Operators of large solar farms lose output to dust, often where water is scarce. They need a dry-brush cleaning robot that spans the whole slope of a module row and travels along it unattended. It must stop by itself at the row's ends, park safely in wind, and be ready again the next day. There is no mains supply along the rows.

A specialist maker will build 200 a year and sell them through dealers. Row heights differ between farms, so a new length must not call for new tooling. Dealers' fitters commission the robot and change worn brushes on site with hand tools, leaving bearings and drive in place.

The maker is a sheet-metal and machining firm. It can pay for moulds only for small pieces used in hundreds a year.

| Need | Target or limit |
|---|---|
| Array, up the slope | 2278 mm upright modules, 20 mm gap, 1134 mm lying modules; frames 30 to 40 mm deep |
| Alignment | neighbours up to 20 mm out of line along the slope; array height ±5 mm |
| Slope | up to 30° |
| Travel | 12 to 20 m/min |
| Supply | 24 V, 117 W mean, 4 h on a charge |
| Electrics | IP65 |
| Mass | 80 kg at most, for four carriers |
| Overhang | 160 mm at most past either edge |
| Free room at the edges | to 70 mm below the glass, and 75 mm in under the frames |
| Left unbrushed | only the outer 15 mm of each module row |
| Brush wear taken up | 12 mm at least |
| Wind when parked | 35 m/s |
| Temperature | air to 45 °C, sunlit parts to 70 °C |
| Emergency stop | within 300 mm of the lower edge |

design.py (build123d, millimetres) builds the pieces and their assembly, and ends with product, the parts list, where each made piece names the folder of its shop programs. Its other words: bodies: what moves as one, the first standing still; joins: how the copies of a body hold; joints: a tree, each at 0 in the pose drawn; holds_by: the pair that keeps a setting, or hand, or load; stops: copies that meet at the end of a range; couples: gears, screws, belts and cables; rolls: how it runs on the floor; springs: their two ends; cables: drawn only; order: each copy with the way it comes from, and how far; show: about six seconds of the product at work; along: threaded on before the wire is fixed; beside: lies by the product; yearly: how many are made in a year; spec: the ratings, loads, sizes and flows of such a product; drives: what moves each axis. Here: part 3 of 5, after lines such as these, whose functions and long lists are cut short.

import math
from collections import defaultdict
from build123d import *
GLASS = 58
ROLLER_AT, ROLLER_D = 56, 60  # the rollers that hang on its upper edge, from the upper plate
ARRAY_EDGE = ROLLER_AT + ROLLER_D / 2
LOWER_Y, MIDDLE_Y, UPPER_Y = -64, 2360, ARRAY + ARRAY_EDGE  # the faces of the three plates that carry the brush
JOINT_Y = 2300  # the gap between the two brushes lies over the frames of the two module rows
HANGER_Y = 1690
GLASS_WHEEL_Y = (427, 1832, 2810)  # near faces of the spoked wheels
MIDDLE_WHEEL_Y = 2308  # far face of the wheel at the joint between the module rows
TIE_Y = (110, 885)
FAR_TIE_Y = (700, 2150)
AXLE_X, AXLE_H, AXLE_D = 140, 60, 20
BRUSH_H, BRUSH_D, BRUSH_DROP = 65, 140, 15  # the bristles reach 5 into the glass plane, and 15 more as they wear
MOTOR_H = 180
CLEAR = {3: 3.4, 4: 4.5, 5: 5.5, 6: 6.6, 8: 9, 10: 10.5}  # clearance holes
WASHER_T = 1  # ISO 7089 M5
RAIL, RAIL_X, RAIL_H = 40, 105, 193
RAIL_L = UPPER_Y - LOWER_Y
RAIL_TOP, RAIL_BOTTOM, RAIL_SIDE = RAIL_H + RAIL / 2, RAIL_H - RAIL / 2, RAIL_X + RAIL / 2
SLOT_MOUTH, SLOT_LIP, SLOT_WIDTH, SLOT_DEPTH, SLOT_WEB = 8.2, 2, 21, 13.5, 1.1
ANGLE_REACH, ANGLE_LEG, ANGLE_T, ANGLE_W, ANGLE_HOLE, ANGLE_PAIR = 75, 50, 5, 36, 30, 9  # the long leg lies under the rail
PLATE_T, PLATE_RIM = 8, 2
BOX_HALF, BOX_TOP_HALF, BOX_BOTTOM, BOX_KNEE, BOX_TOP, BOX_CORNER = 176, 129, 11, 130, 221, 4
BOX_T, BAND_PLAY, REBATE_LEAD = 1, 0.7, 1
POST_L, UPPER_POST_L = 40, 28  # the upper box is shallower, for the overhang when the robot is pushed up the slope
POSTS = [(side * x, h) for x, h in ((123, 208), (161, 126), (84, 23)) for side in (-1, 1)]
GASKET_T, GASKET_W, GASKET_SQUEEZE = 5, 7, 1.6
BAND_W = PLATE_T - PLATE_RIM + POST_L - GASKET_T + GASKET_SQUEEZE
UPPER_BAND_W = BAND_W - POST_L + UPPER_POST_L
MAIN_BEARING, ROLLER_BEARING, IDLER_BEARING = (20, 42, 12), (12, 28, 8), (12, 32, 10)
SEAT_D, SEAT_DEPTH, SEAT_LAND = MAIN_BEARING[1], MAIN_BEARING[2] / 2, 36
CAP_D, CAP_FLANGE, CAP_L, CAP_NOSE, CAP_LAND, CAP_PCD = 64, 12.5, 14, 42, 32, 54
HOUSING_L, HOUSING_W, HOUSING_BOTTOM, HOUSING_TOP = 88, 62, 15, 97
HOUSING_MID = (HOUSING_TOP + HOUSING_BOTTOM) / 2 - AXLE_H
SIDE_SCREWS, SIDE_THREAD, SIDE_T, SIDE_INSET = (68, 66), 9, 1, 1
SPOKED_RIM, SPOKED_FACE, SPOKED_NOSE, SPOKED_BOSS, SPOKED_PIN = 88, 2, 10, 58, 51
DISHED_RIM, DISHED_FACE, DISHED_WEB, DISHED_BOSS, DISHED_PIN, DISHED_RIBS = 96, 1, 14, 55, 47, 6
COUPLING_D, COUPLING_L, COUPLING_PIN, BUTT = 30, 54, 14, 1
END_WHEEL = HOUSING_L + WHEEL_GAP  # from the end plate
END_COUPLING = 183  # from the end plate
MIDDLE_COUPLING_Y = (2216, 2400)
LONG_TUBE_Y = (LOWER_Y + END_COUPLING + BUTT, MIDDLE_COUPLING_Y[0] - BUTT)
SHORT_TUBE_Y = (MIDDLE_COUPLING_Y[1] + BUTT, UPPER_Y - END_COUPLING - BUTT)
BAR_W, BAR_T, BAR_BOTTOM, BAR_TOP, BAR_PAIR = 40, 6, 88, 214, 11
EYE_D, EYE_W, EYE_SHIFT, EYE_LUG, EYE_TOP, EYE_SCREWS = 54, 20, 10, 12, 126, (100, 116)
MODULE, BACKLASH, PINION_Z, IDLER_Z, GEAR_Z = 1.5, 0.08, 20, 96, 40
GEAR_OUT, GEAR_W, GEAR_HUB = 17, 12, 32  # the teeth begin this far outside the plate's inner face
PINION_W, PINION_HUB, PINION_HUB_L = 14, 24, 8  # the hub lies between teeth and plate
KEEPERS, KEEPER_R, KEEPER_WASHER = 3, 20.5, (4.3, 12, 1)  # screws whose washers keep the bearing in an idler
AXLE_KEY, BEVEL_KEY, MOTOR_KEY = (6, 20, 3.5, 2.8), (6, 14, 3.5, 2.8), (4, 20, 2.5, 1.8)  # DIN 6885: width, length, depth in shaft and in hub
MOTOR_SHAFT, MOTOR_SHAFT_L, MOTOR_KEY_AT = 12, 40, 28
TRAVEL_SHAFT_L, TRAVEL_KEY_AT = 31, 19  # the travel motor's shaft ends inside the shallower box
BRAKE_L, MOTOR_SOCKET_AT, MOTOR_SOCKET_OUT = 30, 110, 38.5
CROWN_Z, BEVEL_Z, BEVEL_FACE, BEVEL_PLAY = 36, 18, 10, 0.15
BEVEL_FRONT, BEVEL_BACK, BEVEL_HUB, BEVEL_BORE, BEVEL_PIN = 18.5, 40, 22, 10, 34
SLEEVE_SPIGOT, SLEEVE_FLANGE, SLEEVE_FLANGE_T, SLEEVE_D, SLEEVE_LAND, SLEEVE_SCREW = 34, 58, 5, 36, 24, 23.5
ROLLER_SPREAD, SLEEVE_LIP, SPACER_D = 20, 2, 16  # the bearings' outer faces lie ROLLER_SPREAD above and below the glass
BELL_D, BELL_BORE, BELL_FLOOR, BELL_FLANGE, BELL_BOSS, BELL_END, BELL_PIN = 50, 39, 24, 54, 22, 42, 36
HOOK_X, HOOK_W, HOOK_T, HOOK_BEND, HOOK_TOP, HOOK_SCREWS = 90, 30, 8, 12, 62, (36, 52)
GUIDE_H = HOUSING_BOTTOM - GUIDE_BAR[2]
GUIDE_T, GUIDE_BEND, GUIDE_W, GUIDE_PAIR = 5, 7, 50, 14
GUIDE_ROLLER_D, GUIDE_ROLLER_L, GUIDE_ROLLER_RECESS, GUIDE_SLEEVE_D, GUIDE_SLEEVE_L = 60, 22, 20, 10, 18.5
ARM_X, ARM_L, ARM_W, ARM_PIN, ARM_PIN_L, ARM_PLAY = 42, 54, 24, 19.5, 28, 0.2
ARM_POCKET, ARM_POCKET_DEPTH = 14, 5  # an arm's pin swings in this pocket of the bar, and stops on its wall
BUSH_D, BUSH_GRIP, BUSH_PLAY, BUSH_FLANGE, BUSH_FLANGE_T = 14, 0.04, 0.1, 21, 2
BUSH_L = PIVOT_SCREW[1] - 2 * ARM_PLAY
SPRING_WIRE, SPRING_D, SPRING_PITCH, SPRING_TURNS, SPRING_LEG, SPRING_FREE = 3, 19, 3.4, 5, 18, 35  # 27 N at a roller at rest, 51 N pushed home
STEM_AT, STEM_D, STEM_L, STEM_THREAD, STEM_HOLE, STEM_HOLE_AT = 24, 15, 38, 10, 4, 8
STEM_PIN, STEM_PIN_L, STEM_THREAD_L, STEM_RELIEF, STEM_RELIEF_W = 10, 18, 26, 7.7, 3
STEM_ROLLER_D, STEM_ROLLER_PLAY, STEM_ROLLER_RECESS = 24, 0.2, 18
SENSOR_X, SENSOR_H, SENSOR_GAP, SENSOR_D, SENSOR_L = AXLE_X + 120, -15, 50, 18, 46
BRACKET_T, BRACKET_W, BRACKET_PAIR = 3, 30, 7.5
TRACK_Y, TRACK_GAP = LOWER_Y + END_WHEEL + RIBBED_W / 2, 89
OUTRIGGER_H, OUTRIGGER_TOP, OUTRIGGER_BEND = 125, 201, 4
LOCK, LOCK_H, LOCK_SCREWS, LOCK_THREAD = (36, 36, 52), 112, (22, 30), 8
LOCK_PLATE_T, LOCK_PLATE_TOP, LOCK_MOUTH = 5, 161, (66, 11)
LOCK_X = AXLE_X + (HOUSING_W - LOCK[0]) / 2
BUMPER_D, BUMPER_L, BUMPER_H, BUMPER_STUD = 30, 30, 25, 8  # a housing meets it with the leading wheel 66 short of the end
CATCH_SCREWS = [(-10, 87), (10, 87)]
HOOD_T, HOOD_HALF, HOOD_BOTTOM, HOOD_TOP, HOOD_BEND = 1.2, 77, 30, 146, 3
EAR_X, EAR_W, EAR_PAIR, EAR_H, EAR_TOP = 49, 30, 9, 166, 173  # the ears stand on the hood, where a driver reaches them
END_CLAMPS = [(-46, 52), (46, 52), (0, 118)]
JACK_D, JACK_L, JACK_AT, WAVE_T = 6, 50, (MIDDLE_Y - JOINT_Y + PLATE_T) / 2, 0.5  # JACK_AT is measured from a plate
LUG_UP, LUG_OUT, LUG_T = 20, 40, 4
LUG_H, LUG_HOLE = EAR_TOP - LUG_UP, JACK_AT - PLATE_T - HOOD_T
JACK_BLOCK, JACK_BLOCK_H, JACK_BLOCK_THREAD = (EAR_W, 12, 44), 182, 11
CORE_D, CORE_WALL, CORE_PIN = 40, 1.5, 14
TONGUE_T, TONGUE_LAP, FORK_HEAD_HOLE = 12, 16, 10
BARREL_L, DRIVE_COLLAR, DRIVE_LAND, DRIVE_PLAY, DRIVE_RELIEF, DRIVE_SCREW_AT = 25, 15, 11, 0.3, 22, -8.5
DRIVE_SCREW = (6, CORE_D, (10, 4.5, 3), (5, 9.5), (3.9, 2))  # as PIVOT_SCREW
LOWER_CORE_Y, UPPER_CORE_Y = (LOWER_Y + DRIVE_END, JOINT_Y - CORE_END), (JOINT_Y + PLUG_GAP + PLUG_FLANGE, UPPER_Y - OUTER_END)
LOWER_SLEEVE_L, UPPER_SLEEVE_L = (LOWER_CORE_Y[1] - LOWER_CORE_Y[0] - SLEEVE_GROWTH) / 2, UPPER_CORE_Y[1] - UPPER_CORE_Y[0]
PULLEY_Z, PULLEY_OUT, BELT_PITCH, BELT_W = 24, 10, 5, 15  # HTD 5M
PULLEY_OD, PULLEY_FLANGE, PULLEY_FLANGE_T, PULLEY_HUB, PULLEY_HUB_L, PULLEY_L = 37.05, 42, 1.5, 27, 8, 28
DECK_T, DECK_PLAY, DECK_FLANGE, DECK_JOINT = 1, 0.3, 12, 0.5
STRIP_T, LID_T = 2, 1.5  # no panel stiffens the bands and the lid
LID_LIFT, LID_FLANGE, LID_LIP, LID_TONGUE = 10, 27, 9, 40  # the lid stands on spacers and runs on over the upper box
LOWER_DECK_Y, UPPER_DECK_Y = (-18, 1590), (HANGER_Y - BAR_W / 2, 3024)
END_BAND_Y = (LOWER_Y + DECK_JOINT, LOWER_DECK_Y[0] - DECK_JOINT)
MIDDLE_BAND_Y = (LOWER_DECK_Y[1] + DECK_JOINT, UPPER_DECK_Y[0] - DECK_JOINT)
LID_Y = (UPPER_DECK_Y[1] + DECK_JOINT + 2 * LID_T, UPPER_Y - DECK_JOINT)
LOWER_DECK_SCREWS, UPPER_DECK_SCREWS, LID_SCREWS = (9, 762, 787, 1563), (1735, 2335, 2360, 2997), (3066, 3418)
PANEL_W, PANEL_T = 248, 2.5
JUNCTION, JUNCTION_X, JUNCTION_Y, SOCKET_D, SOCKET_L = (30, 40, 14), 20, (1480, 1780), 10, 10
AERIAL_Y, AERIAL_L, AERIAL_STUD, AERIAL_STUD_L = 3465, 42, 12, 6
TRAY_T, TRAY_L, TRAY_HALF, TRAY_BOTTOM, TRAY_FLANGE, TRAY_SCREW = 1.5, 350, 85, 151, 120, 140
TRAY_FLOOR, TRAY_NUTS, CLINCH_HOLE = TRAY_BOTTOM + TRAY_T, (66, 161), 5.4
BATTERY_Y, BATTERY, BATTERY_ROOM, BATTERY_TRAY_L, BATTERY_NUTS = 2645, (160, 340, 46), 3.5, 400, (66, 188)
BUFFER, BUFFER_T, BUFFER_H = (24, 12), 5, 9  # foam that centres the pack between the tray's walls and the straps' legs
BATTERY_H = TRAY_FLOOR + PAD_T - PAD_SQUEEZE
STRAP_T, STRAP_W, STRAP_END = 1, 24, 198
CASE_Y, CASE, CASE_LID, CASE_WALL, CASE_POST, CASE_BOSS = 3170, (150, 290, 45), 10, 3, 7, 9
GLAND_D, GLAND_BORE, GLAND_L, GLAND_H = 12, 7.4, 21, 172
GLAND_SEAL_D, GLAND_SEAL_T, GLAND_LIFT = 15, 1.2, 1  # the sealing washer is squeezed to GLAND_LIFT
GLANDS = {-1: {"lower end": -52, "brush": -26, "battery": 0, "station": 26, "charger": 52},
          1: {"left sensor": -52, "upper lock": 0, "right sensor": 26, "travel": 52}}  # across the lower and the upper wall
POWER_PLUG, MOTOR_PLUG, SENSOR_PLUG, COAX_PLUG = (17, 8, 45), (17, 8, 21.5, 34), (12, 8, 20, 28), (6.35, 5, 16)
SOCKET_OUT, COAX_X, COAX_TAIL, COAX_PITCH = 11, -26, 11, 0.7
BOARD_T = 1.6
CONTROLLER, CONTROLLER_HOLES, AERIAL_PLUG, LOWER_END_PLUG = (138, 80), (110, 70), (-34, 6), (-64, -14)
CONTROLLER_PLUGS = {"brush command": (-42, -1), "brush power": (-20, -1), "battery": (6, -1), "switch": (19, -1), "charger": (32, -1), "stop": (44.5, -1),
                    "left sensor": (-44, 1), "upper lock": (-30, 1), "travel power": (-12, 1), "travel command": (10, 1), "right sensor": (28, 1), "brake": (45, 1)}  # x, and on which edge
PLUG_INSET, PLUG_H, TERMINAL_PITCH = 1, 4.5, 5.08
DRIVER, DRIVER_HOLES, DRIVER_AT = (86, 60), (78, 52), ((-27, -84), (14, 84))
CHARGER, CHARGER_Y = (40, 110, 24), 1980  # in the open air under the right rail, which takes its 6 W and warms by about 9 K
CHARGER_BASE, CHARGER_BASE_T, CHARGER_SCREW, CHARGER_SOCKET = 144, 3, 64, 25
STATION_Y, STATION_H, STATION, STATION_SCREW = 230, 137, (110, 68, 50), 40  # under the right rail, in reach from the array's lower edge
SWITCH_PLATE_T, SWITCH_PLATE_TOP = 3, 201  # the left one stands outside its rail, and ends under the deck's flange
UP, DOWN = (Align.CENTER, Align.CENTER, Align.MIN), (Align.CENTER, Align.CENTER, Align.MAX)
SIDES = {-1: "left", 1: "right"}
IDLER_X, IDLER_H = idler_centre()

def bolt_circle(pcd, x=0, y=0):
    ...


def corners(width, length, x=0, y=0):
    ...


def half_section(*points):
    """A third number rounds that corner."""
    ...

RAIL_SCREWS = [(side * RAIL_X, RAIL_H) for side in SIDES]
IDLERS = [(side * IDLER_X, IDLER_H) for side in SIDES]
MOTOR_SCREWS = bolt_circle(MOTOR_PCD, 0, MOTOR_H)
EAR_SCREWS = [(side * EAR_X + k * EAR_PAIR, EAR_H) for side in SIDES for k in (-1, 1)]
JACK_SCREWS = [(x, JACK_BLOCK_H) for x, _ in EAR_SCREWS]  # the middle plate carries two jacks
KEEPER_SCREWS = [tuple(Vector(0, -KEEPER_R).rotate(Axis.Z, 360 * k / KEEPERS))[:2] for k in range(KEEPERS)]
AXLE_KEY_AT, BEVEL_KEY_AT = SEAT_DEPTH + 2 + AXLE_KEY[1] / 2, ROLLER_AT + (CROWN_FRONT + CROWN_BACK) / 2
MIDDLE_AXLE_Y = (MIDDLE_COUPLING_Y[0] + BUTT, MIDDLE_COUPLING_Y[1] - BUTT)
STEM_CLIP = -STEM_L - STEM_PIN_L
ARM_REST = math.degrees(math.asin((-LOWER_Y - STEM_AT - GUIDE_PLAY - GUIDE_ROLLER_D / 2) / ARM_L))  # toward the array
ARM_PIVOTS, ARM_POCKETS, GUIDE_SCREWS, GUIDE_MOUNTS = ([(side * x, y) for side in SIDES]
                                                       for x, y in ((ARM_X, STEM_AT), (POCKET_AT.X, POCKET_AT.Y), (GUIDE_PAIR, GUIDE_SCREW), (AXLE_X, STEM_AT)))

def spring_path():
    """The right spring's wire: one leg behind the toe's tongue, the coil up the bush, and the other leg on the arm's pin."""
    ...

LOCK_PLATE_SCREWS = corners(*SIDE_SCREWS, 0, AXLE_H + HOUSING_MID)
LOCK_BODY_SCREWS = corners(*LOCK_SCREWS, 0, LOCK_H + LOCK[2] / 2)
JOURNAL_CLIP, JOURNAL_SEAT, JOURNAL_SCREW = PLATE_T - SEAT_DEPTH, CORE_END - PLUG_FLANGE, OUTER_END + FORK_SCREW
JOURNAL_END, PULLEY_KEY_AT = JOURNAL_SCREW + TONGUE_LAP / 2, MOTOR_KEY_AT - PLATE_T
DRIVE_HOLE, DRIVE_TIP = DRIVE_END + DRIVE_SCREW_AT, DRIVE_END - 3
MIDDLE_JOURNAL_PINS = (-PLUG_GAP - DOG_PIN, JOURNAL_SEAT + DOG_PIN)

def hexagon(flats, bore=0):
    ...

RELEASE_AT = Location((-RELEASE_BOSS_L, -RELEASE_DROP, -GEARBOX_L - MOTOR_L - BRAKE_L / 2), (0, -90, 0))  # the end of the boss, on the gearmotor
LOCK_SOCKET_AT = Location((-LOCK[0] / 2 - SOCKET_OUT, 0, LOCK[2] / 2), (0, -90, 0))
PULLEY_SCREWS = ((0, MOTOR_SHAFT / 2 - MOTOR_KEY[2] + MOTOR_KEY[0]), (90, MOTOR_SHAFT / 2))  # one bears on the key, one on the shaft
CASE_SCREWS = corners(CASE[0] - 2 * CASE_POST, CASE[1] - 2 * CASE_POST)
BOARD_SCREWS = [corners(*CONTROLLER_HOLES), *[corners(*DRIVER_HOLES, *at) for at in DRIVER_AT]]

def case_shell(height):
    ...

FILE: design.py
def make_case():
    with BuildPart() as case:
        add(case_shell(CASE[2]))
        with BuildSketch():
            with Locations(*corners(2 * TRAY_NUTS[0], 2 * TRAY_NUTS[1] - 10)):
                RectangleRounded(18, 26, 3)
            with Locations(*corners(2 * TRAY_NUTS[0], 2 * TRAY_NUTS[1])):
                Circle(CLEAR[4] / 2, mode=Mode.SUBTRACT)
        extrude(amount=CASE_WALL)  # fixing lugs
        with Locations(*[(x, y, CASE_BOSS) for spots in BOARD_SCREWS for x, y in spots]):
            Cylinder(3.5, CASE_BOSS - 1, align=DOWN)
            Hole(1.5, 6)
        with Locations(*[(x, y, CASE[2]) for x, y in CASE_SCREWS]):
            Hole(2, 10)
        with Locations(*[Location((x, way * CASE[1] / 2, GLAND_H - TRAY_FLOOR), (90, 0, 0)) for way, spots in GLANDS.items() for x in spots.values()]):
            Cylinder(GLAND_D / 2 + 0.1, 3 * CASE_WALL, mode=Mode.SUBTRACT)
        with Locations(Location((COAX_X, CASE[1] / 2, GLAND_H - TRAY_FLOOR), (90, 0, 0))):
            Cylinder(3.25, 3 * CASE_WALL, mode=Mode.SUBTRACT)
    return case.part


def make_case_lid():
    with BuildPart() as lid:
        add(case_shell(CASE_LID))
        with Locations(*CASE_SCREWS):
            Hole(CLEAR[4] / 2)
    return lid.part


def make_gland():
    with BuildPart() as gland:
        revolve(half_section((0, -8), (GLAND_D / 2, -8), (GLAND_D / 2, 6), (7.2, 6), (7.2, 16), (5, GLAND_L), (0, GLAND_L)), Axis.Z)
        extrude(hexagon(15), 5)
        extrude(Pos(0, 0, 6) * hexagon(15), 7)
        Hole(GLAND_BORE / 2)
    return gland.part


CHARGER_SOCKETS = [Location((-CHARGER[0] / 2 - SOCKET_OUT, k * CHARGER_SOCKET, CHARGER[2] / 2), (0, -90, 0)) for k in (1, -1)]  # from the panels, to the battery


def make_charger():
    """z = 0 is the base plate, which passes its heat on."""
    with BuildPart() as charger:
        Box(*CHARGER, align=UP)
        fillet(charger.edges().group_by(Axis.Z)[-1], 2)
        Box(CHARGER[0], CHARGER_BASE, CHARGER_BASE_T, align=UP)
        with Locations(*CHARGER_SOCKETS):
            Cylinder(SENSOR_PLUG[0] / 2, SOCKET_OUT, align=DOWN)
        with Locations(*[(0, k * CHARGER_SCREW) for k in (-1, 1)]):
            Hole(CLEAR[5] / 2)
    return charger.part


STATION_KNOB = 26


def make_station(knobs=(-1, 1), plug_size=POWER_PLUG, end=1):
    with BuildPart() as station:
        with BuildSketch():
            RectangleRounded(*STATION[:2], 6)
        extrude(amount=STATION[2])
        fillet(station.edges().group_by(Axis.Z)[-1], 3)
        with Locations(*[(k * STATION_KNOB, 0, STATION[2]) for k in knobs]):
            Cylinder(14.5, 8, align=UP)
        with Locations(Location((end * STATION[0] / 2, 0, STATION[2] / 2), (0, end * 90, 0))):
            Cylinder(plug_size[0] / 2, SOCKET_OUT, align=UP)  # its socket
        with Locations(*[(k * STATION_SCREW, 0) for k in (-1, 1)]):
            Hole(2, 8)
    return station.part


def make_stop_button():
    with BuildPart() as button:
        revolve(half_section((0, 0), (9, 0), (9, 8), (20, 11), (20, 17), (14, 21), (0, 22)), Axis.Z)
    return button.part


def make_switch_knob():
    with BuildPart() as knob:
        Cylinder(13, 5, align=UP)
        Box(7, 25, 18, align=UP)
    return knob.part


# ---------------------------------------------------------------- where each copy goes, and in which order
# Screws go in with medium thread-locker; those in or through the polycarbonate control case and station take a plastic-safe grade.
# The gears are packed with grease, and the side covers lie on liquid gasket.
# Spring pins, keys, lip seals and the slot nuts' leaves are oversize when free and are drawn as fitted

PLACES, BODIES, JOINS, ORDER = defaultdict(list), defaultdict(list, frame=[]), [], []
LOWER, JOINT, MIDDLE, UPPER = (LOWER_Y, -1), (JOINT_Y, 1), (MIDDLE_Y, 1), (UPPER_Y, 1)  # a plate's y, and which way its thickness runs
FLIP, ACROSS = Rot(180, 0, 0), Rot(0, 90, 0)
X, Y, Z = Vector(1, 0, 0), Vector(0, 1, 0), Vector(0, 0, 1)


def spot(x, y, h):
    return [x, y, h + GLASS]


def place(x, y, h, way=Z, across=X):
    return Location(Plane(spot(x, y, h), across, way))


def on_plate(end, x=0, h=0, out=0, way=1):
    """Upright on a plate, so far out from its slider's face, with z pointing outward (1) or inward (-1)."""
    return place(x, end[0] + end[1] * out, h, Y * (end[1] * way), X * (-end[1] * way))


def spun(x, y, h, way, angle):
    """On a shaft along y, turned by that angle; the left side mirrors the right."""
    return place(x, y, h, Y * way, Vector(math.copysign(1, x) * math.cos(math.radians(angle)), 0, math.sin(math.radians(angle))))


def mesh(angle, teeth, line, mate):
    """How far a gear is turned to mesh with one that is turned by angle; line runs from that one's centre to its own."""
    bearing = math.degrees(math.atan2(line[1], line[0]))
    return (bearing + 180 - (0.5 - (bearing - angle) * teeth / 360) * 360 / mate) % (360 / mate)


IDLER_TURN = mesh(90, PINION_Z, (IDLER_X, IDLER_H - MOTOR_H), IDLER_Z)
AXLE_TURN = mesh(IDLER_TURN, IDLER_Z, (AXLE_X - IDLER_X, AXLE_H - IDLER_H), GEAR_Z)
ROLLER_TURN = math.radians(AXLE_TURN * CROWN_Z / BEVEL_Z + 180 / BEVEL_Z)
BRUSH_TURN = 180 / PULLEY_Z


def on_line(side, y, way=1):
    return spun(side * AXLE_X, y, AXLE_H, way, AXLE_TURN)


def on_brush(y, way=1):
    return spun(0, y, BRUSH_H, way, BRUSH_TURN)


def on_brush_motor(y):
    """Its key points down, along the lower plate's slot."""
    return spun(0, y, MOTOR_H, -1, BRUSH_TURN - 90)


def copy_of(piece, at, body):
    PLACES[piece].append(at)
    BODIES[body].append(f"{piece}-{len(PLACES[piece])}")
    return BODIES[body][-1]


def step(steps, names, way=None, travel=60, **words):
    steps.append({"put": names, **({"from": list(way), "travel": travel} if way else {}), **words})


def put(steps, piece, at, way=1, travel=60, body="frame", **words):
    """Fits one copy, or a list of them. way: where it comes from, as a vector, or 1 or -1 along its own z."""
    places = at if isinstance(at, list) else [at]
    names = [copy_of(piece, p, body) for p in places]
    way = places[0].z_axis.direction * way if isinstance(way, int) else way
    step(steps, names, way if steps and not words else None, travel, **words)
    return names if isinstance(at, list) else names[0]


def group(steps, name, inner, way=None, travel=60, **words):
    steps.append({"group": name, "steps": inner})
    step(steps, ["@" + name], way, travel, **words)


def join(kind, one, *others):
    JOINS.extend([one, other, kind] for other in others)


def pin(steps, at, z, body, *through, piece="Spring pin 5x28"):
    join("press", put(steps, piece, at * Pos(0, 0, z) * ACROSS, travel=120, body=body), *through)


def key(steps, piece, size, at, d, z, body, shaft):
    name = put(steps, piece, at * Pos(d / 2 - size[2], 0, z) * ACROSS, body=body)
    join("press", name, shaft)


def circlip(steps, d, at, body):
    return put(steps, f"Circlip {d}", at, body=body)


def bearing(steps, number, at, way, still, turning, travel=60):
    """Both rings; gives the outer and the inner one."""
    names = [copy_of(f"Bearing {number} outer ring", at, still), copy_of(f"Bearing {number} inner ring", at, turning)]
    step(steps, names, at.z_axis.direction * way, travel)
    return names


def capped_bearing(steps, at, holder, still, turning, travel=60, screw="Screw M5x20"):
    """A 6004 that stands half out of the face at, under its cap and lip seal; gives the inner ring."""
    outer, inner = bearing(steps, 6004, at * Pos(0, 0, -SEAT_DEPTH), 1, still, turning, travel)
    cap = put(steps, "Bearing cap", at, travel=travel, body=still)
    join("press", outer, holder)
    join("press", put(steps, "Lip seal", at * Pos(0, 0, CAP_L) * FLIP, -1, travel, still), cap)
    put(steps, screw, [at * Pos(x, y, CAP_FLANGE) for x, y in bolt_circle(CAP_PCD)], travel=travel, body=still)
    return inner


TYRES = defaultdict(list)


def wheel(steps, side, at, shaft, spoked, way, travel):
    body, inner = f"{SIDES[side]} wheels", []
    hub = put(inner, "Spoked hub" if spoked else "Dished hub", at, body=body)
    TYRES[side].append(put(inner, "Block tyre" if spoked else "Ribbed tyre", at, travel=80, body=body))
    join("glue", TYRES[side][-1], hub)
    group(steps, f"{SIDES[side]} wheel {len(TYRES[side])}", inner, way, travel)
    pin(steps, at, SPOKED_PIN if spoked else DISHED_PIN, body, hub, shaft)

def hanging_roller(steps, side):
    """Sleeve, bearings, shaft and bevel pinion go up into the housing as one, and the roller follows."""
    body, inner, y = f"{SIDES[side]} hanging roller", [], UPPER_Y - ROLLER_AT
    still = place(side * AXLE_X, y, 0)
    at = place(side * AXLE_X, y, 0, Z, Vector(side * math.sin(ROLLER_TURN), -math.cos(ROLLER_TURN), 0))
    sleeve = put(inner, "Roller sleeve", still)
    low = bearing(inner, 6001, at * Pos(0, 0, -ROLLER_SPREAD), -1, "frame", body)
    shaft = put(inner, "Roller shaft", at, -1, 100, body)
    put(inner, "Roller spacer", at, 1, 80, body)
    high = bearing(inner, 6001, at * Pos(0, 0, ROLLER_SPREAD - ROLLER_BEARING[2]), 1, "frame", body)
    join("press", sleeve, low[0], high[0])
    join("press", shaft, low[1], high[1])
    pinion = put(inner, "Bevel pinion", at * Pos(0, 0, AXLE_H) * FLIP, -1, body=body)
    pin(inner, at, AXLE_H - BEVEL_PIN, body, pinion, shaft, piece="Spring pin 3x20")
    group(steps, f"{body} drive", inner, -Z, 100)
    put(steps, "Screw M5x12", [still * Pos(k * SLEEVE_SCREW, 0, HOUSING_BOTTOM - SLEEVE_FLANGE_T) * FLIP for k in (-1, 1)], travel=80)
    inner = []
    bell = put(inner, "Roller bell", at, body=body)
    join("glue", put(inner, "Roller tyre", at, body=body), bell)
    group(steps, body, inner, -Z)
    pin(steps, at, -BELL_PIN, body, bell, shaft, piece="Spring pin 3x20")


def end_unit(steps, end, side):
    """A square housing with its axle, end wheel and any edge roller, piloted on the end plate by its bearing; gives the axle."""
    body, inner, inward = f"{SIDES[side]} wheels", [], Y * -end[1]
    still, at = on_plate(end, side * AXLE_X, AXLE_H, 0, -1), on_line(side, end[0], -end[1])
    case = put(inner, "Bevel housing" if end == UPPER else "Axle housing", still)
    if end == UPPER:
        put(inner, "Crown gear", at * Pos(0, 0, ROLLER_AT), body=body, path=[list(inward * -12), list(X * (side * 80))])
        keyed = []
        axle = put(keyed, "Upper axle", at, body=body)
        key(keyed, "Key 6x14", BEVEL_KEY, at, AXLE_D, BEVEL_KEY_AT, body, axle)
        group(inner, f"{SIDES[side]} upper axle", keyed, -inward, 200)
    else:
        axle = put(inner, "Lower axle", at, -1, 200, body)
    outer, ring = bearing(inner, 6004, still * Pos(0, 0, -SEAT_DEPTH), -1, "frame", body)
    join("press", outer, case)
    join("press", axle, ring, capped_bearing(inner, still * Pos(0, 0, HOUSING_L), case, "frame", body, 120))
    wheel(inner, side, at * Pos(0, 0, END_WHEEL), axle, False, inward, 120)
    if end == UPPER:
        hanging_roller(inner, side)
    for k in SIDES if side < 0 else [-end[1]]:  # a lock's plate closes the outside of a right housing
        face = still * Location((k * HOUSING_W / 2, HOUSING_MID, HOUSING_L / 2), (0, k * 90, 0))
        put(inner, "Side cover", face)
        put(inner, "Screw M4x8", [face * Pos(x, y, SIDE_T) for x, y in corners(*SIDE_SCREWS)])
    group(steps, f"{SIDES[side]} {'upper' if end == UPPER else 'lower'} unit", inner, inward)
    put(steps, "Screw M5x16", [on_plate(end, x, h, PLATE_T) for x, h in bolt_circle(CAP_PCD, side * AXLE_X, AXLE_H)])
    return axle


def gearmotor(steps, name, face, shaft, still, turning, *more):
    """Gives the end of its socket."""
    inner = []
    parts = [copy_of(f"{name} motor shaft", shaft, turning), *[copy_of(f"{name} {part}", face, still) for part in ("gearbox", "motor")], *more]
    step(inner, parts)
    key(inner, "Key 4x20", MOTOR_KEY, shaft, MOTOR_SHAFT, TRAVEL_KEY_AT if name == "Travel" else MOTOR_KEY_AT, turning, parts[0])
    group(steps, f"{name.lower()} gearmotor", inner, -face.z_axis.direction, 80)
    return face * Location((-MOTOR_SOCKET_OUT, 0, -MOTOR_SOCKET_AT), (0, -90, 0))


def plug_in(steps, piece, size, socket, toward=None, body="frame", onward=()):
    """Screws a plug onto the end of a socket, with its elbow toward that side; gives where the cable leaves, and which way."""
    axis = socket.z_axis.direction
    at = Location(Plane(socket.position - axis * size[1], toward or X, axis))
    way_in = {"path": [list(move) for move in (axis * (size[1] + 2), *onward)]} if onward else {}
    put(steps, piece, at, travel=size[1] + 2, body=body, **way_in)
    return [body, list(at.position + axis * size[2] + (toward * size[3] if toward else Vector())), list(toward or axis)]


def shaft_tube(steps, side, piece, span, wheels):
    """A tube with its spoked wheels and a coupling on each end; gives the upper coupling."""
    body, inner, length = f"{SIDES[side]} wheels", [], span[1] - span[0]
    tube = put(inner, piece, on_line(side, span[0]), body=body)
    if span == LONG_TUBE_Y:
        hanger, bar = [], place(side * (RAIL_SIDE + BAR_T / 2), HANGER_Y, 0, X, Y)
        seated = place(side * AXLE_X, HANGER_Y - EYE_SHIFT + side * EYE_W / 2, AXLE_H, Y * -side, X * side)
        eye = put(hanger, "Bearing eye", seated)
        outer, ring = bearing(hanger, 6004, seated * Pos(0, 0, EYE_W / 2 - SEAT_DEPTH), -1, "frame", body)
        put(hanger, "Hanger bar", bar, X * -side)
        put(hanger, "Screw M5x16", [place(side * RAIL_SIDE, HANGER_Y - EYE_SHIFT, h, X * -side, Y) for h in EYE_SCREWS])
        join("press", outer, eye)
        join("glue", ring, tube)  # retaining compound
        group(inner, f"{SIDES[side]} hanger", hanger, Y, span[1] - HANGER_Y + 60)
    for y in wheels:
        nearer = 1 if y > sum(span) / 2 else -1
        wheel(inner, side, on_line(side, y), tube, True, Y * nearer, length / 2 + 80)
    for kind, at in (("Sliding coupling", on_line(side, span[0] - BUTT, -1)), ("Coupling", on_line(side, span[1] + BUTT))):
        sleeve = put(inner, kind, at, body=body)
        pin(inner, at, -COUPLING_PIN, body, sleeve, tube)
    group(steps, f"{SIDES[side]} {piece.lower()}", inner, -Y, span[1] - LOWER_Y + 100)
    return sleeve


def rail_angles(end, out, way):
    """Two angles under the rails, on the plate's face at out, which looks that way."""
    for side in SIDES:
        at = on_plate(end, side * RAIL_X, RAIL_BOTTOM, out, way) * Rot(0, 0, 180)
        put(ORDER, "Rail angle", at, path=[list(at.z_axis.direction * 10), list(Z * -5), list(X * (side * 150))])
        put(ORDER, "Screw M5x12", [at * Pos(k * ANGLE_PAIR, ANGLE_HOLE, ANGLE_T) for k in (-1, 1)], travel=20)
        put(ORDER, "Screw M6x16", at * Location((0, ANGLE_T, ANGLE_HOLE), (-90, 0, 0)), travel=20)


JACKS = {}


def jack(steps, name, lug):
    """A lug on the hood's ear, captive on the head of a screw that runs in a block of the frame."""
    inner, at = [], lug * Location((0, 0, LUG_HOLE), (90, 0, 0)) * Rot(0, 0, 30)
    put(inner, "Jack lug", lug, body="cradle")
    screw = put(inner, "Jack screw", at, body=name)
    put(inner, "Wave washer M6", at * Pos(0, 0, -LUG_T) * FLIP, body=name)
    put(inner, "Lock nut M6", at * Pos(0, 0, -LUG_T - WAVE_T) * FLIP, body=name)
    x, y, _ = at.position
    plate = min((LOWER, MIDDLE, UPPER), key=lambda end: abs(end[0] - y))
    JACKS[name] = (x, y, LUG_H), screw, put(inner, "Jack block", on_plate(plate, x, JACK_BLOCK_H, 0, -1), Z, body="frame")
    group(steps, name, inner, Z)


def cradle():
    """The brush in its three sliders, with both hoods, the jack screws and the brush motor; gives the motor's socket."""
    steps = []

    def hang(end, name, journal):
        mount = []
        plate = put(mount, f"{name} slider", on_plate(end, out=-PLATE_T), body="cradle")
        join("press", journal, capped_bearing(mount, on_plate(end, 0, BRUSH_H, -PLATE_T, -1), plate, "cradle", "brush"))
        group(steps, f"{name.lower()} bearing", mount, Y * end[1], 80)

    def drive(at):
        mount, seated = [], on_plate(LOWER, 0, BRUSH_H, -PLATE_T, -1)
        barrel = put(mount, "Bearing barrel", seated, body="cradle")
        outer, ring = bearing(mount, 6004, seated * Pos(0, 0, -SEAT_DEPTH), -1, "cradle", "brush")
        stub = put(mount, "Drive journal", at, travel=100, body="brush")
        put(mount, "Lower slider", on_plate(LOWER, out=-PLATE_T), body="cradle")
        join("press", outer, barrel)
        join("press", stub, ring, capped_bearing(mount, seated * Pos(0, 0, BARREL_L), barrel, "cradle", "brush", screw="Screw M5x45"))
        group(steps, "lower bearings", mount, -Y, 80)
        across = at * Pos(-DRIVE_SCREW[1] / 2, 0, DRIVE_HOLE) * ACROSS
        put(steps, "Drive screw", across, body="brush")
        put(steps, "Lock nut M5", across * FLIP, body="brush")  # it seats on the shoulder, and leaves the plug free

    journal = put(steps, "Middle journal", on_brush(JOINT_Y, -1), body="brush")
    hang(JOINT, "Middle", journal)
    for z in MIDDLE_JOURNAL_PINS:
        pin(steps, on_brush(JOINT_Y, -1), z, "brush", journal)
    for end, name, span, length in ((LOWER, "Lower", LOWER_CORE_Y, LOWER_SLEEVE_L), (UPPER, "Upper", UPPER_CORE_Y, UPPER_SLEEVE_L)):
        inner, ends = [], [on_brush(span[0]), on_brush(span[1], -1)]
        core = put(inner, f"{name} core", ends[0], body="brush")
        sleeves = []
        for at in ends[:2 if end == LOWER else 1]:
            sleeves.append(copy_of(f"{name} tuft core", at, "brush"))
            step(inner, [sleeves[-1], copy_of(f"{name} bristles", at, "brush")], -at.z_axis.direction, length + 20)
        far = int(end == UPPER)
        for k, at in enumerate(ends):
            plugged = put(inner, ("Drive plug", "Fork plug")[far] if k == far else "Brush plug", at, -1, body="brush")
            pin(inner, at, CORE_PIN, "brush", core, plugged, *sleeves[k:k + 1], piece="Spring pin 5x50")
        shaft_at = on_brush(end[0], -end[1])
        if far:
            stub = put(inner, "End journal", shaft_at, -1, 80, "brush")
            put(inner, "Screw M5x25", shaft_at * Pos(TONGUE_T / 2, 0, JOURNAL_SCREW) * ACROSS, body="brush")
            group(steps, "upper brush", inner, Y)
            hang(end, name, stub)
            circlip(steps, AXLE_D, shaft_at * Pos(0, 0, JOURNAL_CLIP) * FLIP, "brush")
        else:
            join("press", "Drive plug-1", core)
            group(steps, "lower brush", inner, -Y)
            drive(shaft_at)
        put(steps, f"{name} hood", place(0, JOINT_Y if far else LOWER_Y + PLATE_T, 0), travel=200, body="cradle")
        jack(steps, f"{name.lower()} jack", on_plate(end, -EAR_X, LUG_H, -PLATE_T - HOOD_T, -1))
        put(steps, "Screw M5x12", [on_plate(end, x, h, -PLATE_T - HOOD_T - LUG_T, -1) for x, h in EAR_SCREWS if x < 0], body="cradle")
        put(steps, "Screw M5x8", [on_plate(end, x, h, -PLATE_T - HOOD_T, -1) for x, h in EAR_SCREWS if x > 0], body="cradle")
    for side, name in SIDES.items():
        jack(steps, f"{name} middle jack", on_plate(JOINT, side * EAR_X, LUG_H, HOOD_T))
    put(steps, "Screw M5x25", [on_plate(JOINT, x, h, HOOD_T + LUG_T) for x, h in EAR_SCREWS], body="cradle")
    put(steps, "Lock nut M5", [on_plate(JOINT, x, h, -PLATE_T - HOOD_T, -1) for x, h in EAR_SCREWS], body="cradle")
    socket = gearmotor(steps, "Brush", on_plate(LOWER, 0, MOTOR_H, -PLATE_T), on_brush_motor(LOWER_Y + PLATE_T), "cradle", "brush motor")
    put(steps, "Washer M5", [on_plate(LOWER, x, h) for x, h in MOTOR_SCREWS], body="cradle")
    put(steps, "Screw M5x16", [on_plate(LOWER, x, h, 1) for x, h in MOTOR_SCREWS], body="cradle")
    group(ORDER, "cradle", steps, path=[list(Y * -5), list(Z * -300)])
    return socket


GUIDES, SPRINGS = {}, []


def guide_arm(steps, side):
    """An arm with its bush, spring, pin and roller, on a shoulder screw under the guide's bar."""
    name, inner = SIDES[side], []
    body, pivot = f"{name} guide arm", place(side * ARM_X, LOWER_Y + STEM_AT, GUIDE_H)
    at = pivot * Location((0, 0, -ARM_PLAY), (0, 0, 90 - side * (90 - ARM_REST)))
    coil, axle = pivot * Pos(0, 0, BUSH_FLANGE_T - BUSH_L - ARM_PLAY + SPRING_WIRE / 2 + 0.3), at * Pos(ARM_L, 0, -GUIDE_T)
    bush = put(inner, "Guide bush", at, body=body)
    spring = put(inner, f"{name.title()} guide spring", coil, body=body)
    arm = put(inner, "Guide arm", at, body=body)
    stop = put(inner, "Spring pin 5x28", at * Pos(ARM_PIN, 0, ARM_POCKET_DEPTH - 1 - ARM_PIN_L / 2), body=body)
    join("press", arm, bush, stop)
    put(inner, "Guide sleeve", axle, -1, body=body)
    put(inner, "Guide roller", axle * Pos(0, 0, -STEM_ROLLER_PLAY), -1, body=f"{name} guide roller")
    put(inner, "Washer M6", axle * Pos(0, 0, -GUIDE_SLEEVE_L) * FLIP, body=body)
    put(inner, "Screw M6x25", axle * Pos(0, 0, -GUIDE_SLEEVE_L - 1.6) * FLIP, body=body)
    group(steps, body, inner, -Z)
    put(steps, "Shoulder screw", pivot * FLIP)
    path = spring_path()
    tips = [list(coil.position + Vector(side * tip.X, tip.Y, tip.Z)) for tip in (path[0] @ 0, path[-1] @ 1)]
    SPRINGS.append({"copy": spring, "from": ["frame", tips[0]], "to": [body, tips[1]]})
    GUIDES[name] = (*list(pivot.position)[:2], GUIDE_H), (*list(axle.position)[:2], GUIDE_H - GUIDE_T), stop


def clamp_cradle(end):
    """Fixes that end's jack block, and clamps the slider; gives the clamp screws."""
    put(ORDER, "Screw M5x16", [on_plate(end, x, h, PLATE_T) for x, h in JACK_SCREWS if x < 0], travel=30)
    put(ORDER, "Washer M5", [on_plate(end, x, h, PLATE_T) for x, h in END_CLAMPS], travel=30, body="cradle")
    return put(ORDER, "Screw M5x16", [on_plate(end, x, h, PLATE_T + 1) for x, h in END_CLAMPS], travel=30, body="cradle")


def close_box(end, plate):
    name, post, box, post_l, band_w = ("upper", "Upper post", "Upper box", UPPER_POST_L, UPPER_BAND_W) if end == UPPER else ("lower", "Post", "Box", POST_L, BAND_W)
    put(ORDER, post, [on_plate(end, x, h, PLATE_T) for x, h in POSTS])
    ring = []
    band = put(ring, f"{box} band", on_plate(end, out=PLATE_RIM))
    floor = put(ring, f"{box} floor", place(0, end[0] + end[1] * (PLATE_RIM + band_w / 2), BOX_BOTTOM), -1)
    join("weld", floor, band)
    join("glue", band, plate)  # bedded in sealant, and held in its rebate by the cover
    group(ORDER, f"{name} box", ring, Y * end[1])
    inner, face = [], on_plate(end, out=PLATE_T + post_l)
    cover = put(inner, "End cover", face)
    join("glue", put(inner, "Cover gasket", face * Pos(0, 0, -GASKET_T), -1), cover)
    group(ORDER, f"{name} cover", inner, Y * end[1])
    put(ORDER, "Cover screw", [face * Pos(x, h, BOX_T) for x, h in POSTS])


# Upper plate with the travel drive
upper_plate = put(ORDER, "Upper plate", on_plate(UPPER))
upper_axles = {side: end_unit(ORDER, UPPER, side) for side in SIDES}
travel_shaft = spun(0, UPPER_Y, MOTOR_H, 1, 90)
travel_face = on_plate(UPPER, 0, MOTOR_H)
release_at = travel_face * RELEASE_AT
release = copy_of("Brake release", release_at, "brake release")
travel_socket = gearmotor(ORDER, "Travel", travel_face, travel_shaft, "frame", "pinion", copy_of("Travel brake", travel_face, "frame"), release)
put(ORDER, "Screw M5x16", [on_plate(UPPER, x, h, PLATE_T) for x, h in MOTOR_SCREWS])
put(ORDER, "Pinion", travel_shaft * Pos(0, 0, GEAR_OUT - 1), body="pinion")
put(ORDER, "Set screw M4x5", travel_shaft * Pos(PULLEY_SCREWS[0][1] + 5, 0, GEAR_OUT - 1 - PINION_HUB_L / 2) * ACROSS, body="pinion")
put(ORDER, "Idler pin", [on_plate(UPPER, x, h, PLATE_T) for x, h in IDLERS])
put(ORDER, "Washer M6", [on_plate(UPPER, x, h, 0, -1) for x, h in IDLERS], travel=30)
put(ORDER, "Screw M6x12", [on_plate(UPPER, x, h, -1.6, -1) for x, h in IDLERS], travel=30)

# Rails, and the sprung nuts that are set to a gauge in their slots
put(ORDER, "Rail", [on_plate(LOWER, x, h, 0, -1) for x, h in RAIL_SCREWS], -Y)
put(ORDER, "Screw M8x25", [on_plate(UPPER, x, h, PLATE_T) for x, h in RAIL_SCREWS])
TOP_SCREWS = [sum(END_BAND_Y) / 2, *LOWER_DECK_SCREWS, sum(MIDDLE_BAND_Y) / 2, *UPPER_DECK_SCREWS, *LID_SCREWS]
TRAY_SCREWS = [y + k * TRAY_SCREW for y in (BATTERY_Y, CASE_Y) for k in (-1, 1)]
ANGLE_Y = [LOWER_Y + ANGLE_HOLE, MIDDLE_Y + PLATE_T + ANGLE_HOLE, UPPER_Y - ANGLE_HOLE]
slot_nut = lambda side, y, way: place(side * RAIL_X + way.X * (RAIL / 2 - SLOT_LIP), y, RAIL_H + way.Z * (RAIL / 2 - SLOT_LIP), way, Y)
nuts = [copy_of("Slot nut M5", slot_nut(side, y, way), "frame") for side in SIDES for way, spots in ((Z, TOP_SCREWS), (-Z, TRAY_SCREWS)) for y in spots]
nuts += [copy_of("Slot nut M5", slot_nut(side, STATION_Y + k * STATION_SCREW, -X), "frame") for side in SIDES for k in (-1, 1)]
nuts += [copy_of("Slot nut M5", slot_nut(1, y + k * pair, way), "frame") for y, pair, way in ((CHARGER_Y, CHARGER_SCREW, -Z), (TRACK_Y, BAR_PAIR, X)) for k in (-1, 1)]
nuts += [copy_of("Slot nut M6", slot_nut(side, y, -Z), "frame") for side in SIDES for y in ANGLE_Y]
nuts += [copy_of("Slot nut M6", slot_nut(side, HANGER_Y + k * BAR_PAIR, X * side), "frame") for side in SIDES for k in (-1, 1)]
step(ORDER, nuts, -Y, RAIL_L + 20)
rail_angles(UPPER, 0, -1)

# Wheel lines, from the top down
short_sleeves = {side: shaft_tube(ORDER, side, "Short tube", SHORT_TUBE_Y, GLASS_WHEEL_Y[2:]) for side in SIDES}
bulkhead, middle_axles = [], {}
middle_plate = put(bulkhead, "Middle plate", on_plate(MIDDLE))
for side, name in SIDES.items():
    ring = capped_bearing(bulkhead, on_plate(MIDDLE, side * AXLE_X, AXLE_H, 0, -1), middle_plate, "frame", f"{name} wheels")
    middle_axles[side] = put(bulkhead, "Middle axle", on_line(side, MIDDLE_AXLE_Y[0]), -1, 100, f"{name} wheels")
    join("press", ring, middle_axles[side])
    wheel(bulkhead, side, on_line(side, MIDDLE_WHEEL_Y, -1), middle_axles[side], False, -Y, 120)
group(ORDER, "bulkhead", bulkhead, -Y, MIDDLE_Y - LOWER_Y + 100)
rail_angles(MIDDLE, PLATE_T, 1)
long_sleeves = {side: shaft_tube(ORDER, side, "Long tube", LONG_TUBE_Y, GLASS_WHEEL_Y[:2]) for side in SIDES}
for side in SIDES:
    put(ORDER, "Screw M6x16", [place(side * (RAIL_SIDE + BAR_T), HANGER_Y + k * BAR_PAIR, RAIL_H, X * side, Y) for k in (-1, 1)])

# Brush cradle, then the lower plate closes the frame
brush_socket = cradle()
clamp_cradle(UPPER)
put(ORDER, "Screw M5x16", [on_plate(MIDDLE, x, h, PLATE_T) for x, h in JACK_SCREWS], travel=30)
carriage = []
lower_plate = put(carriage, "Lower plate", on_plate(LOWER))
lower_axles = {side: end_unit(carriage, LOWER, side) for side in SIDES}
group(ORDER, "lower carriage", carriage, -Y, 250)
put(ORDER, "Screw M8x25", [on_plate(LOWER, x, h, PLATE_T) for x, h in RAIL_SCREWS])
rail_angles(LOWER, 0, -1)
lower_clamps = clamp_cradle(LOWER)
for side, name in SIDES.items():
    for y, way, *tight in ((LOWER_Y + END_COUPLING, -1, lower_axles[side]), (MIDDLE_COUPLING_Y[0], 1, middle_axles[side], long_sleeves[side]),
                           (MIDDLE_COUPLING_Y[1], -1, middle_axles[side]), (UPPER_Y - END_COUPLING, 1, upper_axles[side], short_sleeves[side])):
        pin(ORDER, on_line(side, y, way), COUPLING_PIN, f"{name} wheels", *tight)

# Gears and belt
for side, name in SIDES.items():
    key(ORDER, "Key 6x20", AXLE_KEY, on_line(side, UPPER_Y), AXLE_D, AXLE_KEY_AT, f"{name} wheels", upper_axles[side])
    put(ORDER, "Axle gear", on_line(side, UPPER_Y + GEAR_OUT), body=f"{name} wheels")
    circlip(ORDER, AXLE_D, on_line(side, UPPER_Y + GEAR_OUT + GEAR_W), f"{name} wheels")
    geared, at = [], spun(side * IDLER_X, UPPER_Y + GEAR_OUT, IDLER_H, 1, IDLER_TURN)
    idler = put(geared, "Idler", at, body=f"{name} idler")
    join("press", bearing(geared, 6201, at, -1, f"{name} idler", "frame")[0], idler)
    put(geared, "Washer M4", [at * Pos(x, y) * FLIP for x, y in KEEPER_SCREWS], body=f"{name} idler")
    put(geared, "Screw M4x8", [at * Pos(x, y, -KEEPER_WASHER[2]) * FLIP for x, y in KEEPER_SCREWS], body=f"{name} idler")
    group(ORDER, f"{name} idler", geared, Y)
    circlip(ORDER, IDLER_BEARING[0], at * Pos(0, 0, IDLER_BEARING[2]), "frame")
key(ORDER, "Key 4x20", MOTOR_KEY, on_brush(LOWER_Y, -1), MOTOR_SHAFT, PULLEY_KEY_AT, "brush", "Drive journal-1")
belted, pulleys = [], {"brush": on_brush(LOWER_Y - PULLEY_OUT, -1), "brush motor": on_brush_motor(LOWER_Y - PULLEY_OUT)}
step(belted, [copy_of(piece, at, body) for piece, (body, at) in zip(("Pulley", "Plain pulley"), pulleys.items())])
put(belted, "Belt", place(0, LOWER_Y - PULLEY_OUT - (PULLEY_HUB_L + PULLEY_L) / 2, BRUSH_H, -Y, Z), body="cradle", in_place="threaded")  # laid round both pulleys
group(ORDER, "belt drive", belted, -Y)
for body, at in pulleys.items():
    for turn, r in PULLEY_SCREWS:
        put(ORDER, "Set screw M5x6", at * Rot(0, 0, turn) * Pos(r + 6, 0, PULLEY_HUB_L / 2) * ACROSS, travel=20, body=body)

# Hooks, row-end sensors and the lower guide; the robot is rolled onto the array from the row's end
LEADS = {}
for side, name in SIDES.items():
    hooked, at = [], on_plate(UPPER, side * HOOK_X, 0, 0, -1)
    arm = at * Location((0, SENSOR_H, HOOK_T), (0, 0, 90 - 90 * side))
    face = at * Pos(side * (SENSOR_X - HOOK_X), SENSOR_H, ARRAY_EDGE - SENSOR_GAP)
    put(hooked, "Hook", at)
    put(hooked, "Sensor bracket", arm)
    put(hooked, "Screw M4x8", [arm * Pos(k * BRACKET_PAIR, 0, BRACKET_T) for k in (-1, 1)])
    put(hooked, "Sensor", face, travel=100)
    put(hooked, "Sensor nut", arm * Pos(SENSOR_X - HOOK_X, 0, BRACKET_T))
    put(hooked, "Sensor nut", arm * Pos(SENSOR_X - HOOK_X, 0, 0) * FLIP)
    group(ORDER, f"{name} hook", hooked, -Z, 150)
    put(ORDER, "Screw M5x16", [on_plate(UPPER, side * HOOK_X, h, PLATE_T) for h in HOOK_SCREWS])
    LEADS[f"{name} sensor"] = plug_in(ORDER, "Sensor plug", SENSOR_PLUG, face * Pos(0, 0, -SENSOR_L - SOCKET_OUT) * FLIP, X * -side)
rigged, at, face = [], place(RAIL_SIDE, TRACK_Y, 0, X, Y), place(SENSOR_X, TRACK_Y, TRACK_GAP, -Z)
put(rigged, "Sensor outrigger", at)
put(rigged, "Sensor", face, travel=100)
put(rigged, "Sensor nut", place(SENSOR_X, TRACK_Y, OUTRIGGER_H + BRACKET_T))
put(rigged, "Sensor nut", place(SENSOR_X, TRACK_Y, OUTRIGGER_H, -Z))
group(ORDER, "lower sensor", rigged, X, 150)
put(ORDER, "Screw M5x12", [at * Pos(k * BAR_PAIR, RAIL_H, BRACKET_T) for k in (-1, 1)])
LEADS["lower sensor"] = plug_in(ORDER, "Sensor plug", SENSOR_PLUG, face * Pos(0, 0, -SENSOR_L - SOCKET_OUT) * FLIP, -X)
guided = []
guide_bar = put(guided, "Guide bar", place(0, LOWER_Y, GUIDE_H))
put(guided, "Lower guide", on_plate(LOWER, way=-1), -Z)
put(guided, "Screw M6x16", [place(x, LOWER_Y + y, GUIDE_H - GUIDE_T, -Z) for x, y in GUIDE_SCREWS])
for side in SIDES:
    guide_arm(guided, side)
group(ORDER, "lower guide", guided, -Z, 150)
stemmed, (under, opposite) = [], [place(x, LOWER_Y + y, GUIDE_H) for x, y in GUIDE_MOUNTS]
put(ORDER, "Screw M10x25", opposite * FLIP)
put(stemmed, "Stem", under)
put(stemmed, "Stem roller", under * Pos(0, 0, -STEM_L - STEM_ROLLER_PLAY), -1, body="stem roller")
circlip(stemmed, STEM_PIN, under * Pos(0, 0, STEM_CLIP) * FLIP, "frame")
group(ORDER, "stem", stemmed, -Z)

# Parking locks, and the end boxes
LOCKS = {}
for name, end in (("lower lock", LOWER), ("upper lock", UPPER)):
    locked, y = [], end[0] - end[1] * HOUSING_L / 2
    face, at = place(AXLE_X + HOUSING_W / 2, y, 0, X, Y), place(LOCK_X, y, LOCK_H)
    put(locked, "Lock plate", face)
    LOCKS[name] = y, [copy_of("Lock", at, "frame"), copy_of("Lock bolt", at, name)]
    step(locked, LOCKS[name][1], -X)
    put(locked, "Screw M4x12", [face * Pos(x, h, LOCK_PLATE_T) for x, h in LOCK_BODY_SCREWS])
    group(ORDER, name, locked, X, 100)
    put(ORDER, "Screw M4x12", [face * Pos(x, h, LOCK_PLATE_T) for x, h in LOCK_PLATE_SCREWS], travel=30)
    LEADS[name] = plug_in(ORDER, "Lock plug", SENSOR_PLUG, at * LOCK_SOCKET_AT, Y * -end[1], onward=(Y * (-150 * end[1]), X * 200))
close_box(UPPER, upper_plate)
close_box(LOWER, lower_plate)

# Battery, control box and switches
for piece, y, (across, along) in (("Battery tray", BATTERY_Y, BATTERY_NUTS), ("Tray", CASE_Y, TRAY_NUTS)):
    fitted = []
    pan = put(fitted, piece, place(0, y, 0))
    join("press", pan, *put(fitted, "Clinch nut M4", [place(x, v, TRAY_BOTTOM, -Z) for x, v in corners(2 * across, 2 * along, 0, y)]))
    group(ORDER, piece.lower(), fitted, path=[list(Z * -2), list(X * 400)])
    put(ORDER, "Screw M5x12", [place(x, v, RAIL_BOTTOM - TRAY_T, -Z) for x, v in corners(2 * RAIL_X, 2 * TRAY_SCREW, 0, y)], travel=250)
strapped = [place(side * BATTERY_NUTS[0], BATTERY_Y, TRAY_FLOOR) for side in SIDES]
join("glue", "Battery tray-1", *put(ORDER, "Battery pad", strapped, travel=100))
padded = []
pack = put(padded, "Battery", place(0, BATTERY_Y, BATTERY_H))
join("glue", pack, put(padded, "Battery shield", place(0, BATTERY_Y, BATTERY_H + BATTERY[2])))
for side in SIDES:
    walls = [place(side * (TRAY_HALF - TRAY_T), BATTERY_Y + k * TRAY_SCREW, BATTERY_H + BUFFER_H, X * -side, Y) for k in (-1, 1)]
    ends = [place(k * BATTERY_NUTS[0], BATTERY_Y + side * BATTERY[1] / 2, BATTERY_H + BATTERY[2] / 2, Y * side) for k in (-1, 1)]
    join("glue", "Battery tray-1", *put(ORDER, "Battery buffer", walls, travel=20))
    join("glue", pack, *put(padded, "Battery buffer", ends))
group(ORDER, "battery", padded, Z, 100)
put(ORDER, "Battery strap", strapped, travel=100)
put(ORDER, "Screw M4x6", [at * Pos(0, k * BATTERY_NUTS[1], STRAP_T) for at in strapped for k in (-1, 1)], travel=100)
case, boxed = place(0, CASE_Y, TRAY_FLOOR), []
put(boxed, "Control case", case)
for way, spots in GLANDS.items():
    walls = [place(x, CASE_Y + way * CASE[1] / 2, GLAND_H, Y * way) for x in spots.values()]
    put(boxed, "Gland seal", walls)
    put(boxed, "Gland", [at * Pos(0, 0, GLAND_LIFT) for at in walls])
    put(boxed, "Gland nut", [place(x, CASE_Y + way * (CASE[1] / 2 - CASE_WALL), GLAND_H, Y * -way) for x in spots.values()], travel=20)
coax = place(COAX_X, CASE_Y + CASE[1] / 2 - CASE_WALL, GLAND_H, Y)
put(boxed, "Aerial socket", coax, -1, 20)
put(boxed, "Aerial socket nut", coax * Pos(0, 0, CASE_WALL))
put(boxed, "Controller board", case * Pos(0, 0, CASE_BOSS))

put(boxed, "Driver board", [case * Location((x, y, CASE_BOSS), (0, 0, 180 * (y < 0))) for x, y in DRIVER_AT])
put(boxed, "Screw M3x6", [case * Pos(x, y, CASE_BOSS + BOARD_T) for spots in BOARD_SCREWS for x, y in spots])
group(ORDER, "control box", boxed, Z, 100)
put(ORDER, "Screw M4x8", [case * Pos(x, y, CASE_WALL) for x, y in corners(2 * TRAY_NUTS[0], 2 * TRAY_NUTS[1])], travel=100)
put(ORDER, "Control case lid", case * Pos(0, 0, CASE[2] + CASE_LID) * FLIP, -1)
put(ORDER, "Screw M4x16", [case * Pos(x, y, CASE[2] + CASE_LID) for x, y in CASE_SCREWS])
switched, at = [], place(RAIL_SIDE - RAIL - SWITCH_PLATE_T, STATION_Y, 0, X, Y)
put(switched, "Switch plate", at)
step(switched, [copy_of("Switch station", at * Pos(0, STATION_H, SWITCH_PLATE_T), "frame")]
     + [copy_of(piece, at * Pos(k * STATION_KNOB, STATION_H, SWITCH_PLATE_T + STATION[2] + 8), "frame") for k, piece in ((-1, "Stop button"), (1, "Main switch"))], X)
put(switched, "Screw M4x8", [at * Pos(k * STATION_SCREW, STATION_H, 0) * FLIP for k in (-1, 1)])
group(ORDER, "switches", switched, path=[list(Z * (RAIL_BOTTOM - SWITCH_PLATE_TOP - 1)), list(X * 200)])
put(ORDER, "Screw M5x12", [at * Pos(k * STATION_SCREW, RAIL_H, 0) * FLIP for k in (-1, 1)], travel=100)
LEADS["station"] = plug_in(ORDER, "Station plug", POWER_PLUG, at * Pos(STATION[0] / 2 + SOCKET_OUT, STATION_H, SWITCH_PLATE_T + STATION[2] / 2) * ACROSS)
stopped, at = [], place(-RAIL_SIDE, STATION_Y, 0, -X, -Y)  # a second stop button, outside the left rail, as cables fill its inner slot
put(stopped, "Switch plate", at)
step(stopped, [copy_of("Left stop station", at * Pos(0, STATION_H, SWITCH_PLATE_T), "frame"),
               copy_of("Left stop button", at * Pos(0, STATION_H, SWITCH_PLATE_T + STATION[2] + 8), "frame")], -X)
put(stopped, "Screw M4x8", [at * Pos(k * STATION_SCREW, STATION_H, 0) * FLIP for k in (-1, 1)])
group(ORDER, "left stop", stopped, -X)
put(ORDER, "Screw M5x12", [at * Pos(k * STATION_SCREW, RAIL_H, SWITCH_PLATE_T) for k in (-1, 1)])
LEADS["left stop"] = plug_in(ORDER, "Stop plug", SENSOR_PLUG, at * Location((-STATION[0] / 2 - SOCKET_OUT, STATION_H, SWITCH_PLATE_T + STATION[2] / 2), (0, -90, 0)), X)
at = place(RAIL_X, CHARGER_Y, RAIL_BOTTOM, -Z)
put(ORDER, "Charger", at, path=[list(Z * -2), list(X * 200)])  # on thermal paste
put(ORDER, "Screw M5x12", [at * Pos(0, k * CHARGER_SCREW, CHARGER_BASE_T) for k in (-1, 1)], travel=250)
for name, end, way in zip(("panels", "charger"), CHARGER_SOCKETS, (-Y, Y)):
    LEADS[name] = plug_in(ORDER, "Charger plug", SENSOR_PLUG, at * end, way)
LEADS["brush"] = plug_in(ORDER, "Motor plug", MOTOR_PLUG, brush_socket, -Y, "cradle")
LEADS["travel"] = plug_in(ORDER, "Motor plug", MOTOR_PLUG, travel_socket, -Y)
LEADS["aerial"] = plug_in(ORDER, "Aerial plug", COAX_PLUG, coax * Pos(0, 0, SOCKET_OUT))
LEADS["battery"] = plug_in(ORDER, "Battery plug", POWER_PLUG, place(0, BATTERY_Y + BATTERY[1] / 2 + SOCKET_OUT, BATTERY_H + BATTERY[2] / 2, Y))
for side, y in [(-1, y) for y in TIE_Y] + [(1, y) for y in FAR_TIE_Y]:
    join("tie", put(ORDER, "Cable tie", place(side * RAIL_X, y, RAIL_H, Y * side, X * -side), in_place="tied"), f"Rail-{1 + (side > 0)}")

# The top
for piece, span, screws, panel in (("End band", END_BAND_Y, TOP_SCREWS[:1], None), ("Lower deck", LOWER_DECK_Y, LOWER_DECK_SCREWS, "Lower panel"),
                                   ("Middle band", MIDDLE_BAND_Y, [sum(MIDDLE_BAND_Y) / 2], None), ("Upper deck", UPPER_DECK_Y, UPPER_DECK_SCREWS, "Upper panel")):
    if panel:  # bonded to its deck all over, with a neutral silicone
        bonded = []
        join("glue", put(bonded, piece, place(0, span[0], RAIL_TOP)), put(bonded, panel, place(0, span[0], RAIL_TOP + DECK_T)))
        group(ORDER, piece.lower(), bonded, Z)
        put(ORDER, "Washer M5", [place(side * RAIL_X, y, RAIL_TOP + DECK_T + PANEL_T) for side in SIDES for y in screws])
    else:
        put(ORDER, piece, place(0, span[0], RAIL_TOP))
    put(ORDER, "Screw M5x12", [place(side * RAIL_X, y, RAIL_TOP + (DECK_T + PANEL_T + WASHER_T if panel else STRIP_T)) for side in SIDES for y in screws])
put(ORDER, "Lid spacer", [place(side * RAIL_X, y, RAIL_TOP) for side in SIDES for y in LID_SCREWS])
lidded, LID_H = [], RAIL_TOP + LID_LIFT
put(lidded, "Lid", place(0, LID_Y[0], LID_H))
put(lidded, "Aerial", place(0, AERIAL_Y, LID_H + LID_T))
put(lidded, "Aerial nut", place(0, AERIAL_Y, LID_H, -Z))
group(ORDER, "lid", lidded, Z)
put(ORDER, "Screw M5x20", [place(side * RAIL_X, y, LID_H + LID_T) for side in SIDES for y in LID_SCREWS])

# The row's four end stops, two of each hand, come with the robot and lie beside it until they are bolted on; the first two then take the keepers
KIT_X, KIT_Y, KIT_PITCH, KIT_KEEPER, KIT = 310, 900, 250, 70, []
for k, hand in enumerate([1, -1] * 2):
    built, at = [], place(KIT_X, KIT_Y + k * KIT_PITCH, PLATE_T - GLASS, Z, Y)
    KIT += [put(built, "End stop", at * (Pos(0, 0, -PLATE_T) if hand > 0 else Rot(0, 180, 0))), put(built, "Bumper", at * Pos(0, BUMPER_H))]
    if k < 2:
        KIT += put(built, "Screw M5x12", [at * Pos(x, h, 12 - PLATE_T) for x, h in CATCH_SCREWS])
        KIT.append(put(ORDER, "Lock keeper", at * Pos(hand * KIT_KEEPER, 0, -PLATE_T)))
    group(ORDER, f"end stop {k + 1}", built, Z)


# ---------------------------------------------------------------- cables

CABLE_D, TRUNK_D, PANEL_CABLE_D, SENSOR_CABLE_D, COAX_D, CORE_WIRE_D, LEAD_D = 7, 5, 4.5, 4, 3, 2.6, 2
WIRE_END = PLUG_INSET + 3  # from a board's edge to where a wire is gripped
SLOT_X, OVER_BOARDS, PLUG_HEIGHT = RAIL_X - 13, 184, TRAY_FLOOR + CASE_BOSS + BOARD_T + PLUG_H
SLOT_SHIFT, SLOT_EXIT = 6, CASE_Y - 265  # two cables lie one above the other in each rail
BATTERY_END, JUNCTION_H = BATTERY_Y + BATTERY[1] / 2, RAIL_TOP + DECK_T - JUNCTION[2] / 2
CABLES = []


def via(x, y, h, way=Y, body="frame"):
    return [body, spot(x, y, h), list(Vector(way).normalized())]


def cable(d, *points, colour="black"):
    CABLES.append({"d": d, "finish": f"{colour} rubber", "through": list(points)})


def gland(name):
    """Into the control box: the outer and the inner end of a gland."""
    wall = next(way for way, spots in GLANDS.items() if name in spots)
    return [via(GLANDS[wall][name], CASE_Y + wall * (CASE[1] / 2 + GLAND_LIFT + out), GLAND_H, Y * -wall) for out in (GLAND_L, -8)]


def plug(name, pole=0):
    """Where a wire enters the controller."""
    x, edge = CONTROLLER_PLUGS[name]
    return via(x + pole * TERMINAL_PITCH, CASE_Y + edge * (CONTROLLER[1] / 2 - WIRE_END), PLUG_HEIGHT, Y * -edge)
